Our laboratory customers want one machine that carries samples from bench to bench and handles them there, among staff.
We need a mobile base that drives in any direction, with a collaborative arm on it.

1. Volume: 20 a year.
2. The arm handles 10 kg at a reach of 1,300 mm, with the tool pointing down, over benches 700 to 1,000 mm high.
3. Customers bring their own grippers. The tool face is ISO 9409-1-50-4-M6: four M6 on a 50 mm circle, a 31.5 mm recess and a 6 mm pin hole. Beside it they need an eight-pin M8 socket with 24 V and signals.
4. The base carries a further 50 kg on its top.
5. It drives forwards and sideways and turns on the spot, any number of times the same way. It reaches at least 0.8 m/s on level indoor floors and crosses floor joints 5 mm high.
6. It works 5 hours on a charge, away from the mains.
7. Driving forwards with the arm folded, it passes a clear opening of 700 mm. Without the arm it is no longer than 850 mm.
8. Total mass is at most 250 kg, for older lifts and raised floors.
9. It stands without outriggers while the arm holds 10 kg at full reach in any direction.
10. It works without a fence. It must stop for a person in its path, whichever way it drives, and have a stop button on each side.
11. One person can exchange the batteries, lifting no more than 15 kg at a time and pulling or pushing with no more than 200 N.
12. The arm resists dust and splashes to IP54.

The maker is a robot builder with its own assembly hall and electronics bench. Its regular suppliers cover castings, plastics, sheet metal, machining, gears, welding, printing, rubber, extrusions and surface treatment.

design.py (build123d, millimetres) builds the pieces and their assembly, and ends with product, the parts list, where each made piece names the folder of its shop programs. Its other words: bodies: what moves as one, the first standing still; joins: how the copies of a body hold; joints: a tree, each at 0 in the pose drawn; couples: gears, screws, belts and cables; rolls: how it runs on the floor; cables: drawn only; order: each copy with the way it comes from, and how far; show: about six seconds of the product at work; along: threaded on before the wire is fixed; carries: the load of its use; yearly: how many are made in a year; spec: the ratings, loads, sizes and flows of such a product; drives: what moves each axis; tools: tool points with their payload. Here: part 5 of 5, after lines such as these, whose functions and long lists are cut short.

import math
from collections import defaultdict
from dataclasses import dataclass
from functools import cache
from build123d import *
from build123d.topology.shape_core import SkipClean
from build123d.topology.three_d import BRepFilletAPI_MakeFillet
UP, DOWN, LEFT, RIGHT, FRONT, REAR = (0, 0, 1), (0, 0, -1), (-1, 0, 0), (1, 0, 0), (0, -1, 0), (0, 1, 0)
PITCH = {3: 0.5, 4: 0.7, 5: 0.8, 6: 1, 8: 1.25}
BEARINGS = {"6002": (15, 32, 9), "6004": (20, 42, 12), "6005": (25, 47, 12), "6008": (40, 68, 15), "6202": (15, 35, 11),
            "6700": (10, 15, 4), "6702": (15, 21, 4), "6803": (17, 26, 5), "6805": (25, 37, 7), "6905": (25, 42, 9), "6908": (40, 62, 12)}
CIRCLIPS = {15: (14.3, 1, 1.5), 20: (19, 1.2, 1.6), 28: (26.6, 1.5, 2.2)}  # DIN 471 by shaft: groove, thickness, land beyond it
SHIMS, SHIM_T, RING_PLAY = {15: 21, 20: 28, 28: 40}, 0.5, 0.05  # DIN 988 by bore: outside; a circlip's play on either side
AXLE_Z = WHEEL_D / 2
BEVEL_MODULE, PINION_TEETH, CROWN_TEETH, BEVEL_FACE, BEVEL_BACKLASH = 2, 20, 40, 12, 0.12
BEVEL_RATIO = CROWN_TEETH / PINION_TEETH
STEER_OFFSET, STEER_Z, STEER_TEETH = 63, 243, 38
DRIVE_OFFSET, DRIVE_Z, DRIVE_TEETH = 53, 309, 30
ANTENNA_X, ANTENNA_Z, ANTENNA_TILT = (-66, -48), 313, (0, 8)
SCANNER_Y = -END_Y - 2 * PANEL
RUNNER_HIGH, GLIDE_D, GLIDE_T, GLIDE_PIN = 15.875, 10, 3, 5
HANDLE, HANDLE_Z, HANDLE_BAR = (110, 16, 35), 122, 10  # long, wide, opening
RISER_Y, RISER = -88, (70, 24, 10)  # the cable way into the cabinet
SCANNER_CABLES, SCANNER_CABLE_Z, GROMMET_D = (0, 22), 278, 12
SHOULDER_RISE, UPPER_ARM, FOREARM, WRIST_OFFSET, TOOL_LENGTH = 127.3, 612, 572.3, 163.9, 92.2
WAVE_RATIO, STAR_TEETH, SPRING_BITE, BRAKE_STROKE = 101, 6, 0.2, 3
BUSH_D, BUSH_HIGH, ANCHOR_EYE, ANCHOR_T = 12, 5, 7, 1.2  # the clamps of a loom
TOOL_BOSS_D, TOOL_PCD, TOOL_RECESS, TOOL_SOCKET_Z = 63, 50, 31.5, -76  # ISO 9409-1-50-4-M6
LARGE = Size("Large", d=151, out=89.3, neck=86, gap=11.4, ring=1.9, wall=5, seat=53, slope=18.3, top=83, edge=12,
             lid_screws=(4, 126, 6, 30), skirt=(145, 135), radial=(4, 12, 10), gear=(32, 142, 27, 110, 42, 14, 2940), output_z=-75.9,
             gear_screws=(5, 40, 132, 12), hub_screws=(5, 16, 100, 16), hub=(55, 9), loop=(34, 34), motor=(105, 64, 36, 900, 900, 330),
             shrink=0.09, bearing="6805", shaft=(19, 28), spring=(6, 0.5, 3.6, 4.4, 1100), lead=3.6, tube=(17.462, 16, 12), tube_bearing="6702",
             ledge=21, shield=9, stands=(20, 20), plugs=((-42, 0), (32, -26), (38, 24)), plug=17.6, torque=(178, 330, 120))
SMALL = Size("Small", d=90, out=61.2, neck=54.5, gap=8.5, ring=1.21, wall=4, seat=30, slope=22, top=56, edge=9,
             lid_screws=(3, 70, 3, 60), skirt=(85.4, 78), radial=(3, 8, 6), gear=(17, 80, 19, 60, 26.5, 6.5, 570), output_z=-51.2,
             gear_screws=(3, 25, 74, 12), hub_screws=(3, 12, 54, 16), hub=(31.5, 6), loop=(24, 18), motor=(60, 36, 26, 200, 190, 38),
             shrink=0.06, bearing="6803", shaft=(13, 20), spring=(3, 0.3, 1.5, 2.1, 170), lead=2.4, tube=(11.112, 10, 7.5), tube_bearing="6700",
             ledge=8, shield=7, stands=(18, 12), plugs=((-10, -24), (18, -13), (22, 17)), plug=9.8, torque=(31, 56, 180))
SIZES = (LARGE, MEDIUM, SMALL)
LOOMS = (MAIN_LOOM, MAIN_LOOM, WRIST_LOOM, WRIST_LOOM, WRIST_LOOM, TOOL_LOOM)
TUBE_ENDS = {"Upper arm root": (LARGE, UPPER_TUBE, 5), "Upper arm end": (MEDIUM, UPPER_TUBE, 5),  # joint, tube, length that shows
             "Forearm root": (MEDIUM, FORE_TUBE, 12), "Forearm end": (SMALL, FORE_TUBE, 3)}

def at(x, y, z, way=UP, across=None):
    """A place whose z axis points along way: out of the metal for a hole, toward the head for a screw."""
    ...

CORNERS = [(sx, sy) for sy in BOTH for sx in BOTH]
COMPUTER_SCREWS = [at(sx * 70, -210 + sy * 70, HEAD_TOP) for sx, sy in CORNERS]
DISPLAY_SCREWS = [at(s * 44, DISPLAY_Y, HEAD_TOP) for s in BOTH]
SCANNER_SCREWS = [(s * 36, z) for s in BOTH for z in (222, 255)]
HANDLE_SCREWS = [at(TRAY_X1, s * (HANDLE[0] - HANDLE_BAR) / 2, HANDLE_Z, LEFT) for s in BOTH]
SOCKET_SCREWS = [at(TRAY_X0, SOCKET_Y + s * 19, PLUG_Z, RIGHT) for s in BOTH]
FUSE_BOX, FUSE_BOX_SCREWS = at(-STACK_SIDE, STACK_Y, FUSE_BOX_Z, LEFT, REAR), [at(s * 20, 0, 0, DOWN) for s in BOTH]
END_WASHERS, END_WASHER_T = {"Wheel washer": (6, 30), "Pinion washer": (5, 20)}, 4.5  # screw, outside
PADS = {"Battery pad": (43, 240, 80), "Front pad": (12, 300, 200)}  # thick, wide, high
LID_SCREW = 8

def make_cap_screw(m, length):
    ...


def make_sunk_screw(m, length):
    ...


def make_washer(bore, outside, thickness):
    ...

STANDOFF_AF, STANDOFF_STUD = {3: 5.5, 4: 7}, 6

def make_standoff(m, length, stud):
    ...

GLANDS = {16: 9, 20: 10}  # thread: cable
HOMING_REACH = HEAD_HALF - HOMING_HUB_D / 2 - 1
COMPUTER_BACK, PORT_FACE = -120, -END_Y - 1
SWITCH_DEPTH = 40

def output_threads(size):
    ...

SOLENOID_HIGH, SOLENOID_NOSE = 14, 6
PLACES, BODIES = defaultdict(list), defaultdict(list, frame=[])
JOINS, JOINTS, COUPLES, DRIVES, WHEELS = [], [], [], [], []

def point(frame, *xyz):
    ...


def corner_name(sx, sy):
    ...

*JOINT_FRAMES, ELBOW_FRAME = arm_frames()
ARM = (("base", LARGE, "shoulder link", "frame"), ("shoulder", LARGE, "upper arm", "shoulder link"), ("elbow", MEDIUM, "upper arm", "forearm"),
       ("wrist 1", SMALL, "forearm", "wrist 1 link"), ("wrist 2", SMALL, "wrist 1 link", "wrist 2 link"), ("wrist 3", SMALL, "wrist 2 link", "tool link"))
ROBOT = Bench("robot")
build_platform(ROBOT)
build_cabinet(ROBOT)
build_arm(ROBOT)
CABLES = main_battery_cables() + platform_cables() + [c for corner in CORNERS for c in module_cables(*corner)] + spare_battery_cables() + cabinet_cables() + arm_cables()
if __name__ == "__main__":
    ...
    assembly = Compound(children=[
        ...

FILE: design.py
        *[place * make_cap_screw(3, 10) for place in PLACES["Cap screw M3x10"]],  # Cap screw M3x10
        *[place * make_cap_screw(3, 12) for place in PLACES["Cap screw M3x12"]],  # Cap screw M3x12
        *[place * make_cap_screw(3, 25) for place in PLACES["Cap screw M3x25"]],  # Cap screw M3x25
        *[place * make_cap_screw(4, 5) for place in PLACES["Cap screw M4x5"]],  # Cap screw M4x5
        *[place * make_cap_screw(4, 8) for place in PLACES["Cap screw M4x8"]],  # Cap screw M4x8
        *[place * make_cap_screw(4, 10) for place in PLACES["Cap screw M4x10"]],  # Cap screw M4x10
        *[place * make_cap_screw(4, 16) for place in PLACES["Cap screw M4x16"]],  # Cap screw M4x16
        *[place * make_cap_screw(4, 20) for place in PLACES["Cap screw M4x20"]],  # Cap screw M4x20
        *[place * make_cap_screw(4, 25) for place in PLACES["Cap screw M4x25"]],  # Cap screw M4x25
        *[place * make_cap_screw(4, 30) for place in PLACES["Cap screw M4x30"]],  # Cap screw M4x30
        *[place * make_cap_screw(4, 70) for place in PLACES["Cap screw M4x70"]],  # Cap screw M4x70
        *[place * make_cap_screw(5, 12) for place in PLACES["Cap screw M5x12"]],  # Cap screw M5x12
        *[place * make_cap_screw(5, 16) for place in PLACES["Cap screw M5x16"]],  # Cap screw M5x16
        *[place * make_cap_screw(5, 20) for place in PLACES["Cap screw M5x20"]],  # Cap screw M5x20
        *[place * make_cap_screw(5, 40) for place in PLACES["Cap screw M5x40"]],  # Cap screw M5x40
        *[place * make_cap_screw(6, 10) for place in PLACES["Cap screw M6x10"]],  # Cap screw M6x10
        *[place * make_cap_screw(6, 12) for place in PLACES["Cap screw M6x12"]],  # Cap screw M6x12
        *[place * make_cap_screw(8, 40) for place in PLACES["Cap screw M8x40"]],  # Cap screw M8x40
        *[place * make_standoff(3, 8, 4) for place in PLACES["Standoff M3x8 stud 4"]],  # Standoff M3x8 stud 4
        *[place * make_standoff(3, 12, STANDOFF_STUD) for place in PLACES["Standoff M3x12"]],  # Standoff M3x12
        *[place * make_standoff(3, 16, STANDOFF_STUD) for place in PLACES["Standoff M3x16"]],  # Standoff M3x16
        *[place * make_standoff(3, 17, 16) for place in PLACES["Standoff M3x17 stud 16"]],  # Standoff M3x17 stud 16
        *[place * make_standoff(3, 18, 14) for place in PLACES["Standoff M3x18 stud 14"]],  # Standoff M3x18 stud 14
        *[place * make_standoff(3, 45, STANDOFF_STUD) for place in PLACES["Standoff M3x45"]],  # Standoff M3x45
        *[place * make_standoff(4, 20, STANDOFF_STUD) for place in PLACES["Standoff M4x20"]],  # Standoff M4x20
        *[place * make_standoff(4, 20, 16) for place in PLACES["Standoff M4x20 stud 16"]],  # Standoff M4x20 stud 16
        *[place * make_sunk_screw(3, 8) for place in PLACES["Sunk screw M3x8"]],  # Sunk screw M3x8
        *[place * make_sunk_screw(3, 10) for place in PLACES["Sunk screw M3x10"]],  # Sunk screw M3x10
        *[place * make_sunk_screw(3, 12) for place in PLACES["Sunk screw M3x12"]],  # Sunk screw M3x12
        *[place * make_sunk_screw(4, 8) for place in PLACES["Sunk screw M4x8"]],  # Sunk screw M4x8
        *[place * make_sunk_screw(4, 10) for place in PLACES["Sunk screw M4x10"]],  # Sunk screw M4x10
        *[place * make_sunk_screw(4, 12) for place in PLACES["Sunk screw M4x12"]],  # Sunk screw M4x12
        *[place * make_sunk_screw(4, 16) for place in PLACES["Sunk screw M4x16"]],  # Sunk screw M4x16
        *[place * make_sunk_screw(5, 12) for place in PLACES["Sunk screw M5x12"]],  # Sunk screw M5x12
        *[place * make_sunk_screw(5, 16) for place in PLACES["Sunk screw M5x16"]],  # Sunk screw M5x16
        *[place * make_sunk_screw(5, 20) for place in PLACES["Sunk screw M5x20"]],  # Sunk screw M5x20
        *[place * make_sunk_screw(6, 12) for place in PLACES["Sunk screw M6x12"]],  # Sunk screw M6x12
        *[place * make_sunk_screw(6, 16) for place in PLACES["Sunk screw M6x16"]],  # Sunk screw M6x16
        *[place * make_sunk_screw(6, 20) for place in PLACES["Sunk screw M6x20"]],  # Sunk screw M6x20
        *[place * make_sunk_screw(6, 35) for place in PLACES["Sunk screw M6x35"]],  # Sunk screw M6x35
        *[place * make_washer(6.4, 12, 1.6) for place in PLACES["Washer M6"]],  # Washer M6
        *[place * make_washer(8.4, 16, 1.6) for place in PLACES["Washer M8"]],  # Washer M8
    ])

ALUMINIUM, SHEET, BRIGHT, GREY, BLUE = "aluminium 6061-T6", "aluminium 5052-H32", "aluminium", "#55585c paint", "#7fb0d2 plastic"


def made(name, material=ALUMINIUM, finish=BRIGHT, **more):
    return {name: {"folder": name.lower().replace(" ", "_"), "material": material, "finish": finish, **more}}


def bought(name, sold_as, grams=None, finish=None, **more):
    return {name: {"bought": sold_as, **({"grams": grams} if grams else {}), **({"finish": finish} if finish else {}), **more}}


def thread(places, d, depth, pitch=None, male=False):
    return [{"male": male, "d": d, "pitch": pitch or PITCH[d], "from": point(p, 0, 0, 0), "to": point(p, 0, 0, -depth)} for p in places]


SEALED_BEARINGS = {"6008": 173, "6700": 2, "6702": 4, "6905": 42, "6908": 126}  # grams


def standard_parts():
    pieces = {}
    for name in PLACES:
        word, *rest = name.split()
        if word in ("Cap", "Sunk"):
            pieces |= bought(name, f"{'ISO4762' if word == 'Cap' else 'ISO10642'} {rest[1]}", finish="zinc steel")
        elif word == "Bearing" and rest[0] in BEARINGS:
            bore, outside, width = BEARINGS[rest[0]]
            if rest[0] in SEALED_BEARINGS:
                grams = round(SEALED_BEARINGS[rest[0]] * (0.705 if rest[1] == "outer" else 0.295))
                pieces |= bought(name, f"ball bearing {rest[0]}-2RS, {bore} x {outside} x {width}", grams, "steel")
            else:
                pieces |= bought(name, f"BEARING {rest[0]}", finish="steel")
        elif word == "Standoff":
            m, length = map(int, rest[0][1:].split("x"))
            stud = int(rest[2]) if rest[1:] else STANDOFF_STUD
            pieces |= bought(name, f"hexagon standoff M{m} x {length}, male-female, stud {stud}", finish="brass", material="brass C360",
                             threads=thread([at(0, 0, length)], m, min(length - 1, 9)) + thread([at(0, 0, 0)], m, stud, male=True))
        elif word == "Key" and rest[0] != "switch":
            pieces |= bought(name, f"parallel key DIN 6885 A {rest[0]}", finish="steel", material="steel C45")
    return pieces


def joint_pieces(size):
    kind, (number, outside, _, _, width, _, grams), (stator, _, _, watts, stator_grams, rotor_grams) = size.name, size.gear, size.motor
    gear = f"strain wave reducer, high-torque hat unit size {number}, {outside} x {width}, {WAVE_RATIO}:1 at the circular spline, with crossed-roller output bearing"
    motor = f"frameless brushless motor {stator} mm, 48 V {watts} W"
    turns, strip, fitted, free, newtons = size.spring
    spring = f"nested wave spring washer for a {size.shaft[1]} mm shaft, {turns} turns of {strip}, free height {free}, {newtons} N at {fitted}"
    return (made(f"{kind} housing", "aluminium A356", GREY) | made(f"{kind} lid", "PA12", BLUE) | made(f"{kind} gasket", "foam", "black rubber")
            | made(f"{kind} ring") | made(f"{kind} slide ring", "PTFE", "black plastic") | made(f"{kind} band", "rubber NBR", "black rubber") | made(f"{kind} tube band", "rubber NBR", "black rubber")
            | made(f"{kind} hub") | made(f"{kind} wire tube") | made(f"{kind} end shield") | made(f"{kind} rotor shaft", "steel C45", "steel")
            | made(f"{kind} brake star", "spring steel", "steel") | made(f"{kind} drive board", "FR4", "green plastic")
            | bought(f"{kind} brake spring", spring, None, "blackened steel", material="spring steel", flexible=True)
            | bought(f"{kind} gear case", gear, round(0.38 * grams), "steel") | bought(f"{kind} flexspline", gear, round(0.08 * grams), "steel")
            | bought(f"{kind} circular spline", gear, round(0.38 * grams), "steel", threads=thread(output_threads(size)[0], size.hub_screws[0], output_threads(size)[1]))
            | bought(f"{kind} wave generator", gear, round(0.16 * grams), "steel")
            | bought(f"{kind} stator", motor, stator_grams, "copper") | bought(f"{kind} rotor", motor, rotor_grams, "blackened steel"))


SERVO = "brushless servo motor, 60 frame, 48 V 400 W, 1.27 N m, 3000 rpm, with encoder and 24 V brake"
BEVEL = "straight bevel {}, module 2, {} teeth, for 2:1, case-hardened and lapped"
WORM_WHEEL = "throated worm wheel, centrifugal-cast CuSn12, module 2.5, {} teeth, centre distance {}, finish-bored"
SCANNER = "safety laser scanner, 270 degrees, two switched field sets, 24 V 8 W"
STOP = "emergency stop button, 22 mm, twist release, two NC contacts, 24 V 2 A"
POWER_PLUG = "industrial connector, size 3A, two poles, 48 V 40 A, keyed"
SOLENOID = "brake solenoid 48 V 3 W, pull type, with return spring and hardened pin"
ARM_PLUG = "arm cable connector M20, 48 V 20 A and bus, keyed"
DARK, PALE = "#2a2b2d plastic", "#b4b6b8 plastic"

PIECES = standard_parts()
for size in SIZES:
    PIECES |= joint_pieces(size)
for name in ("Gearbox body", "Gearbox cover", "Gearbox top", "Pinion carrier", "Axle cap", "Lower housing A", "Lower housing B", "Upper housing A", "Upper housing B", "Neck plate",
             "Bearing plate", "Worm cover", "Amplifier housing", "Deck", "Floor plate", "Pillar", "Battery runner", "Front ramp", "Rear ramp",
             "Cabinet base", "Battery post", "End rail", "Left rail", "Right rail", "Arm beam", "Arm base", "Tool flange", "Upper arm tube", "Forearm tube", *TUBE_ENDS):
    PIECES |= made(name)
for name in ("Left side panel", "Right side panel", "Front panel", "Rear panel", "Scanner bracket", "Cabinet front", "Cabinet rear", "Right cabinet side", "Left cabinet side", "Battery frame", "Pendant cradle", "Cable cleat"):
    PIECES |= made(name, SHEET)
for entry in (
        made("Cabinet top"), made("Post", "aluminium 6063-T6"), made("Elbow", "aluminium A356", GREY), *(made(name, "FR4", "green plastic") for name in ("Relay board", "Tool board")),
        made("Axle", "alloy steel 42CrMo4", "steel"), made("Drive shaft", "alloy steel 42CrMo4", "steel"), made("Steering shaft", "alloy steel 42CrMo4", "steel"),
        made("Wheel centre", "cast iron", "#62666b paint"), made("Tyre", "TPU", "#c39a32 plastic"),
        *(made(name, "free-cutting steel 11SMnPb30", "zinc steel") for name in END_WASHERS),
        *(made(name, "mild steel S235", "black paint") for name in ("Battery box", "Socket plate", "Handle plate")), *(made(name, "foam", DARK) for name in PADS),
        bought("Glide", f"snap-in acetal glide {GLIDE_D} x {GLIDE_T}, for a {GLIDE_PIN} mm hole", 1, DARK, material="acetal (POM)"),
        bought("Servo case", SERVO, 1500, DARK), bought("Servo shaft", SERVO, 350, "steel"),
        bought("Bevel pinion", BEVEL.format("pinion", PINION_TEETH), 150, "steel"), bought("Bevel gear", BEVEL.format("gear", CROWN_TEETH), 450, "steel"),
        bought("Worm", "worm shaft, module 2.5, two starts, case-hardened and ground, with a 14 mm hollow input", None, "steel", material="case-hardening steel 16MnCr5"),
        bought("Steering worm wheel", WORM_WHEEL.format(STEER_TEETH, STEER_OFFSET), None, "bronze", material="phosphor bronze"),
        bought("Drive worm wheel", WORM_WHEEL.format(DRIVE_TEETH, DRIVE_OFFSET), None, "bronze", material="phosphor bronze"),
        bought("Amplifier", "digital servo amplifier 48 V, 10 A, 25 A peak, CANopen, with safe stop ramp, safe torque off, safely limited speed and brake output", 120, DARK),
        bought("Homing switch", "inductive proximity switch M8 x 1, 2 mm on all metals, 24 V", 20, "stainless steel", threads=thread([at(0, 0, 0)], 8, HOMING_REACH, 1, True)),
        bought("Lock nut", "shaft lock nut KM8, M40 x 1.5, self-locking", 80, "steel", threads=thread([at(0, 0, 9)], 40, 9, 1.5)),
        bought("Neck seal", "rotary shaft lip seal 45 x 62 x 7", 15, "black rubber", material="rubber NBR"),
        bought("Axle seal", "rotary shaft lip seal 25 x 32 x 4", 3, "black rubber", material="rubber NBR"),
        *(bought(f"Washer M{m}", f"ISO7089 M{m}") for m in (6, 8)), bought("Dowel", "ISO2338 8x16"), bought("Gearbox dowel", "ISO2338 4x16"),
        bought("Clinch nut", "CLINCH M4"), bought("Clinch stud", "STUD M4x12"), bought("Nut M4", "ISO4032 M4"),
        bought("Grommet", f"push-in cable grommet for a {GROMMET_D} mm hole", 1, "black rubber", material="rubber EPDM"),
        bought("Riser grommet", f"oval cable grommet {RISER[0]} x {RISER[1]}", 5, "black rubber", material="rubber EPDM"),
        bought("Earth lug", "angled ring terminal M4, toothed, 2.5 mm2", 1, "nickel", material="copper"),
        *(bought(f"Gland M{d}", f"polyamide cable gland M{d} x 1.5", 10, PALE, threads=thread([at(0, 0, 0)], d, 8, 1.5, True)) for d in GLANDS),
        *(bought(f"Panel nut M{d}", f"panel nut M{d} x {pitch}", 3, DARK, threads=thread([at(0, 0, 4)], d, 4, pitch)) for d, pitch in ((16, 1.5), (22, 1))),
        bought("Computer", "fanless computer, 24 V 60 W, with wireless network and CAN", 1800, "#5b5c60 paint",
               threads=thread(COMPUTER_SCREWS, 4, 10) + thread([at(x, PORT_FACE - 7, ANTENNA_Z, FRONT) for x in ANTENNA_X], 6.35, 7, 0.706, True)),
        bought("Antenna", "wireless antenna, SMA", 10, DARK, threads=thread([at(0, 0, 0, DOWN)], 6.35, 8, 0.706)),
        bought("Display", "text display, 4 x 20, 24 V 1 W", 60, "#8a9a35 plastic", threads=thread(DISPLAY_SCREWS, 4, 10)),
        bought("Scanner body", SCANNER, 900, "#e2c400 paint", threads=thread([at(x, SCANNER_Y, z, REAR) for x, z in SCANNER_SCREWS], 5, 9)),
        bought("Scanner plug", SCANNER, 180, DARK), bought("Scanner hood", SCANNER, 120, "black plastic"),
        bought("Stop button body", STOP, 40, "#e2c400 plastic", threads=thread([at(0, 0, 0)], 22, SWITCH_DEPTH, 1, True)), bought("Stop button cap", STOP, 12, "#c4161c plastic"),
        bought("Key switch", "key switch, 22 mm, off, on and spring-return reset, three contacts, 24 V 2 A", 60, "chrome", threads=thread([at(0, 0, 0)], 22, SWITCH_DEPTH, 1, True)),
        bought("Brake release button", "push button, 22 mm, momentary, 24 V 3 A", 30, DARK, threads=thread([at(0, 0, 0)], 22, SWITCH_DEPTH, 1, True)),
        bought("Battery handle", f"aluminium bow handle {HANDLE[0]} long, M6, 1000 N", 70, "black paint", threads=thread(HANDLE_SCREWS, 6, 12)),
        bought("Charge splitter", "diode battery isolator, one input and two outputs, 80 V 20 A", 150, "aluminium"),
        bought("Charge socket", "charging socket with flap, 58 V 16 A", 110, DARK),
        bought("Battery", "sealed lead battery 12 V 28 Ah", 9000, "#3a3b3d plastic"),
        bought("Battery socket", POWER_PLUG, 90, "#8d949b paint", threads=thread(SOCKET_SCREWS, 3, 9)), bought("Battery plug", POWER_PLUG, 80, "#8d949b paint"),
        bought("Main fuse", "panel fuse holder with slow fuse 80 V 40 A", 35, "black plastic", threads=thread([at(0, 0, 0)], 16, 35, 1.5, True)),
        bought("Converter", "DC converter 48 V to 24 V 10 A, with remote input", 350, "aluminium"),
        bought("Terminal block", "three-pole distribution block 48 V 80 A, with a blade fuse for each branch", 200, PALE),
        bought("Contactor", "DC contactor 48 V 80 A, with mirror contact, coil 24 V 4 W", 330, DARK), bought("Fuse box", "holder with blade fuses 80 V: 30 A in each pole of the inverter, 20 A for charging", 80, DARK, threads=thread(FUSE_BOX_SCREWS, 4, 9)),
        bought("Inverter", "sine inverter 48 V to 230 V 1000 W, with soft start, output breaker and earth terminal", 3000, "#2f5f9c paint"),
        bought("Controller", "arm controller 230 V, output 48 V 20 A, with safety inputs, and safety outputs for the pendant's stop and the folded pose", 14000, "#77797c paint"),
        bought("Pendant", "hand control unit with touch screen, stop button and 4 m lead, 24 V", 1500, "#55585c plastic"),
        bought("Arm connector", ARM_PLUG, 60, "#7c8798 plastic", threads=thread([at(0, 0, 0)], 20, 12, 1.5, True)), bought("Connector nut", ARM_PLUG, 10, PALE),
        bought("Nylon washer", "NYLON M3"),
        *(bought(f"{loom.name} loom bush", f"slit strain-relief bush with cable tie, for a {BUSH_D} mm hole and a {loom.d} mm bundle", 1, "black rubber", material="rubber EPDM")
          | bought(f"{loom.name} loom anchor", f"screw-down cable saddle M3 with cable tie, for a {loom.d} mm bundle", 1, PALE, material="PA6") for loom in dict.fromkeys(LOOMS)),
        bought("Tool socket", "sensor socket M8, eight pins, 24 V 0.6 A", 5, "nickel", threads=thread([at(0, 0, 0)], 8, 8, 1, True)),
        bought("Brake solenoid", SOLENOID, 16, "zinc steel", threads=thread([at(0, 0, 0)], 8, SOLENOID_NOSE, 1, True)),
        *(bought(f"Brake pin {shield}", SOLENOID, 2, "steel") for shield in (SMALL.shield, LARGE.shield)),
        bought("Read head", "two-track magnetic encoder read head, 3.3 V", 5, DARK),
        *(bought(f"{job} encoder ring {size.shaft_d}", f"magnetic encoder ring, {kind}, {2 * size.encoder_r:g} mm, bore to IT6", 18, "blackened steel")
          for size in (SMALL, LARGE) for job, kind in (("Motor", "incremental"), ("Output", "absolute"))),
        *(bought(f"Shim {d}", f"shim ring DIN 988, {d} x {outside} x {SHIM_T}", None, "steel", material="spring steel") for d, outside in SHIMS.items()),
        *(bought(f"Lid screw M{m}", f"sealing socket cap screw M{m} x {LID_SCREW}, with an O-ring under its head", None, "stainless steel", material="stainless steel 304",
                 threads=thread([at(0, 0, 0)], m, LID_SCREW, male=True)) for m in (3, 4)),
        *(bought(f"Snap ring {d}", f"circlip DIN 471, {d} x {CIRCLIPS[d][1]}", 1, "blackened steel", material="spring steel", flexible=True) for d in CIRCLIPS)):
    PIECES |= entry


SHOW_ROLL = 400


def steered_to(angle):
    return {f"{corner_name(sx, sy)} {joint}": round(turn, 1) for sx, sy in CORNERS
            for joint, turn in (("steering", angle), ("wheel", sx * math.degrees(SHOW_ROLL / AXLE_Z) - angle / BEVEL_RATIO))}


product = {
    "name": "Omnidirectional mobile manipulator",
    "yearly": 20,
    "pieces": PIECES,
    "bodies": dict(BODIES),
    "joins": JOINS,
    "joints": JOINTS,
    "couples": COUPLES,
    "drives": DRIVES,
    "tools": [{"on": "Tool flange-1", "at": point(JOINT_FRAMES[5], 0, 0, -TOOL_LENGTH), "payload_kg": 10}],
    "carries": [{"on": ["Cabinet top-1"], "newtons": 490}],  # the platform's payload
    "rolls": {"along": FRONT, "wheels": WHEELS},
    "order": ROBOT.steps,
    # Rails: 48 V 40 A from four batteries in series, through the slow main fuse, the battery plug and 2 x 6 mm2 to the fused distribution block.
    #   48 V 40 A, switched: from the block through two contactors in series (10 mm2), and back to it; 2 x 4 mm2 on 25 A to each module's two amplifiers.
    #     Ramps of 1.5 m/s2 draw under 15 A; the amplifiers' peaks last a tenth of a second, which fuse, plug and wires bear.
    #   24 V 10 A: from the converter to the relay board, whose self-resetting fuses feed computer, scanner, stop circuit, amplifiers and brakes.
    #   48 V 30 A: the cabinet's four batteries, through the fuse box, a third contactor and 2 x 4 mm2 to the inverter.
    #   58 V 16 A: from the charge socket through the splitter's diodes to each set (2 x 2.5 mm2 on 20 A). Neither set can feed the other.
    #   230 V 4 A with earth: from the inverter to the arm's controller; a green and yellow wire bonds the cabinet at a screw of its own.
    #   48 V 20 A: from the controller through the 10 mm cable and 3 x 0.75 mm2 a pole to the boards of base, shoulder and elbow.
    #   48 V 8 A: from a slow fuse on the elbow's board through 3 x 0.34 mm2 a pole to the wrists' boards.
    #   48 V 1 A: from a fuse on the last wrist's board through 0.14 mm2 to the tool board. 0, 12 or 24 V 0.6 A: from there to the tool's socket.
    # Key switch: one contact starts the converter (3 mm), whose 24 V closes the cabinet's contactor (3 mm), so that key or battery plug
    #   switches both sets off. Its other contacts feed the stop circuit and reset it (4 mm).
    # Wheel motors, each with its encoder and brake: its own amplifier (25 A peak), by an orange 7 mm cable. Homing switch: the steering amplifier, 3 mm.
    # Amplifiers' 24 V, CAN, safe stop, torque off, speed limit and brake release: the relay board, a 7 mm cable to each module. Display: the computer, 4 mm.
    # Emergency stop: both buttons (4 mm) and the pendant's (9 mm to the controller, 7 mm on) lie in series in both channels of the relay board.
    #   A stop latches, and stops arm and wheels; the key resets it only if all relays and both contactors (4 mm) have dropped.
    # Scanner (6 mm): pauses arm and wheels until its field is free. On any stop the wheels ramp down, and torque and contactors drop 1.2 s later;
    #   the contactors close again after a precharge (3 mm) through a PTC. Unless the arm is folded, all eight wheel brakes stay shut;
    #   the relay board lets the arm unfold only when all four wheels are swung out toward the corners and braked.
    # Brake release button (4 mm): frees all eight brakes while it is held, so that the robot can be pushed. The relay board heeds it only while the arm is folded.
    # Data, blue: from the scanner to the computer (4 mm), and Ethernet from the computer to the arm's controller (5 mm).
    # Arm joints: 48 V and RS-485 from board to board, in looms of loose cores (5, 3.6 and 2.2 mm). A full turn of a joint shears a core's skin by
    #   1.5 % at most, half of what a 10 mm robot cable bears at 360 degrees a metre, and the clamps keep the twist from the plugs. Each board drives
    #   its motor (red lead) and its brake solenoid, and reads the head that scans both encoder rings (1.5 mm leads).
    "cables": CABLES,
    "show": [{"move": {"roll": SHOW_ROLL}, "seconds": 1.5},
             {"move": steered_to(90), "seconds": 1},
             # This only shows how the joints move; in use the interlock first has the wheels swung out toward the corners.
             {"move": {"base": 70, "shoulder": 55, "elbow": -25, "wrist 1": -30}, "seconds": 1.5},
             {"move": {"wrist 2": 45, "wrist 3": 360}, "seconds": 1.5},
             {"move": {name: 0 for name, *_ in ARM} | steered_to(0), "seconds": 1.5}],
    "spec": {"grams": 215000, "size": [573, None, None], "volts": 48, "run_hours": 5, "mates": [["Tool flange-1", f"PCD {TOOL_PCD}"]]},
}
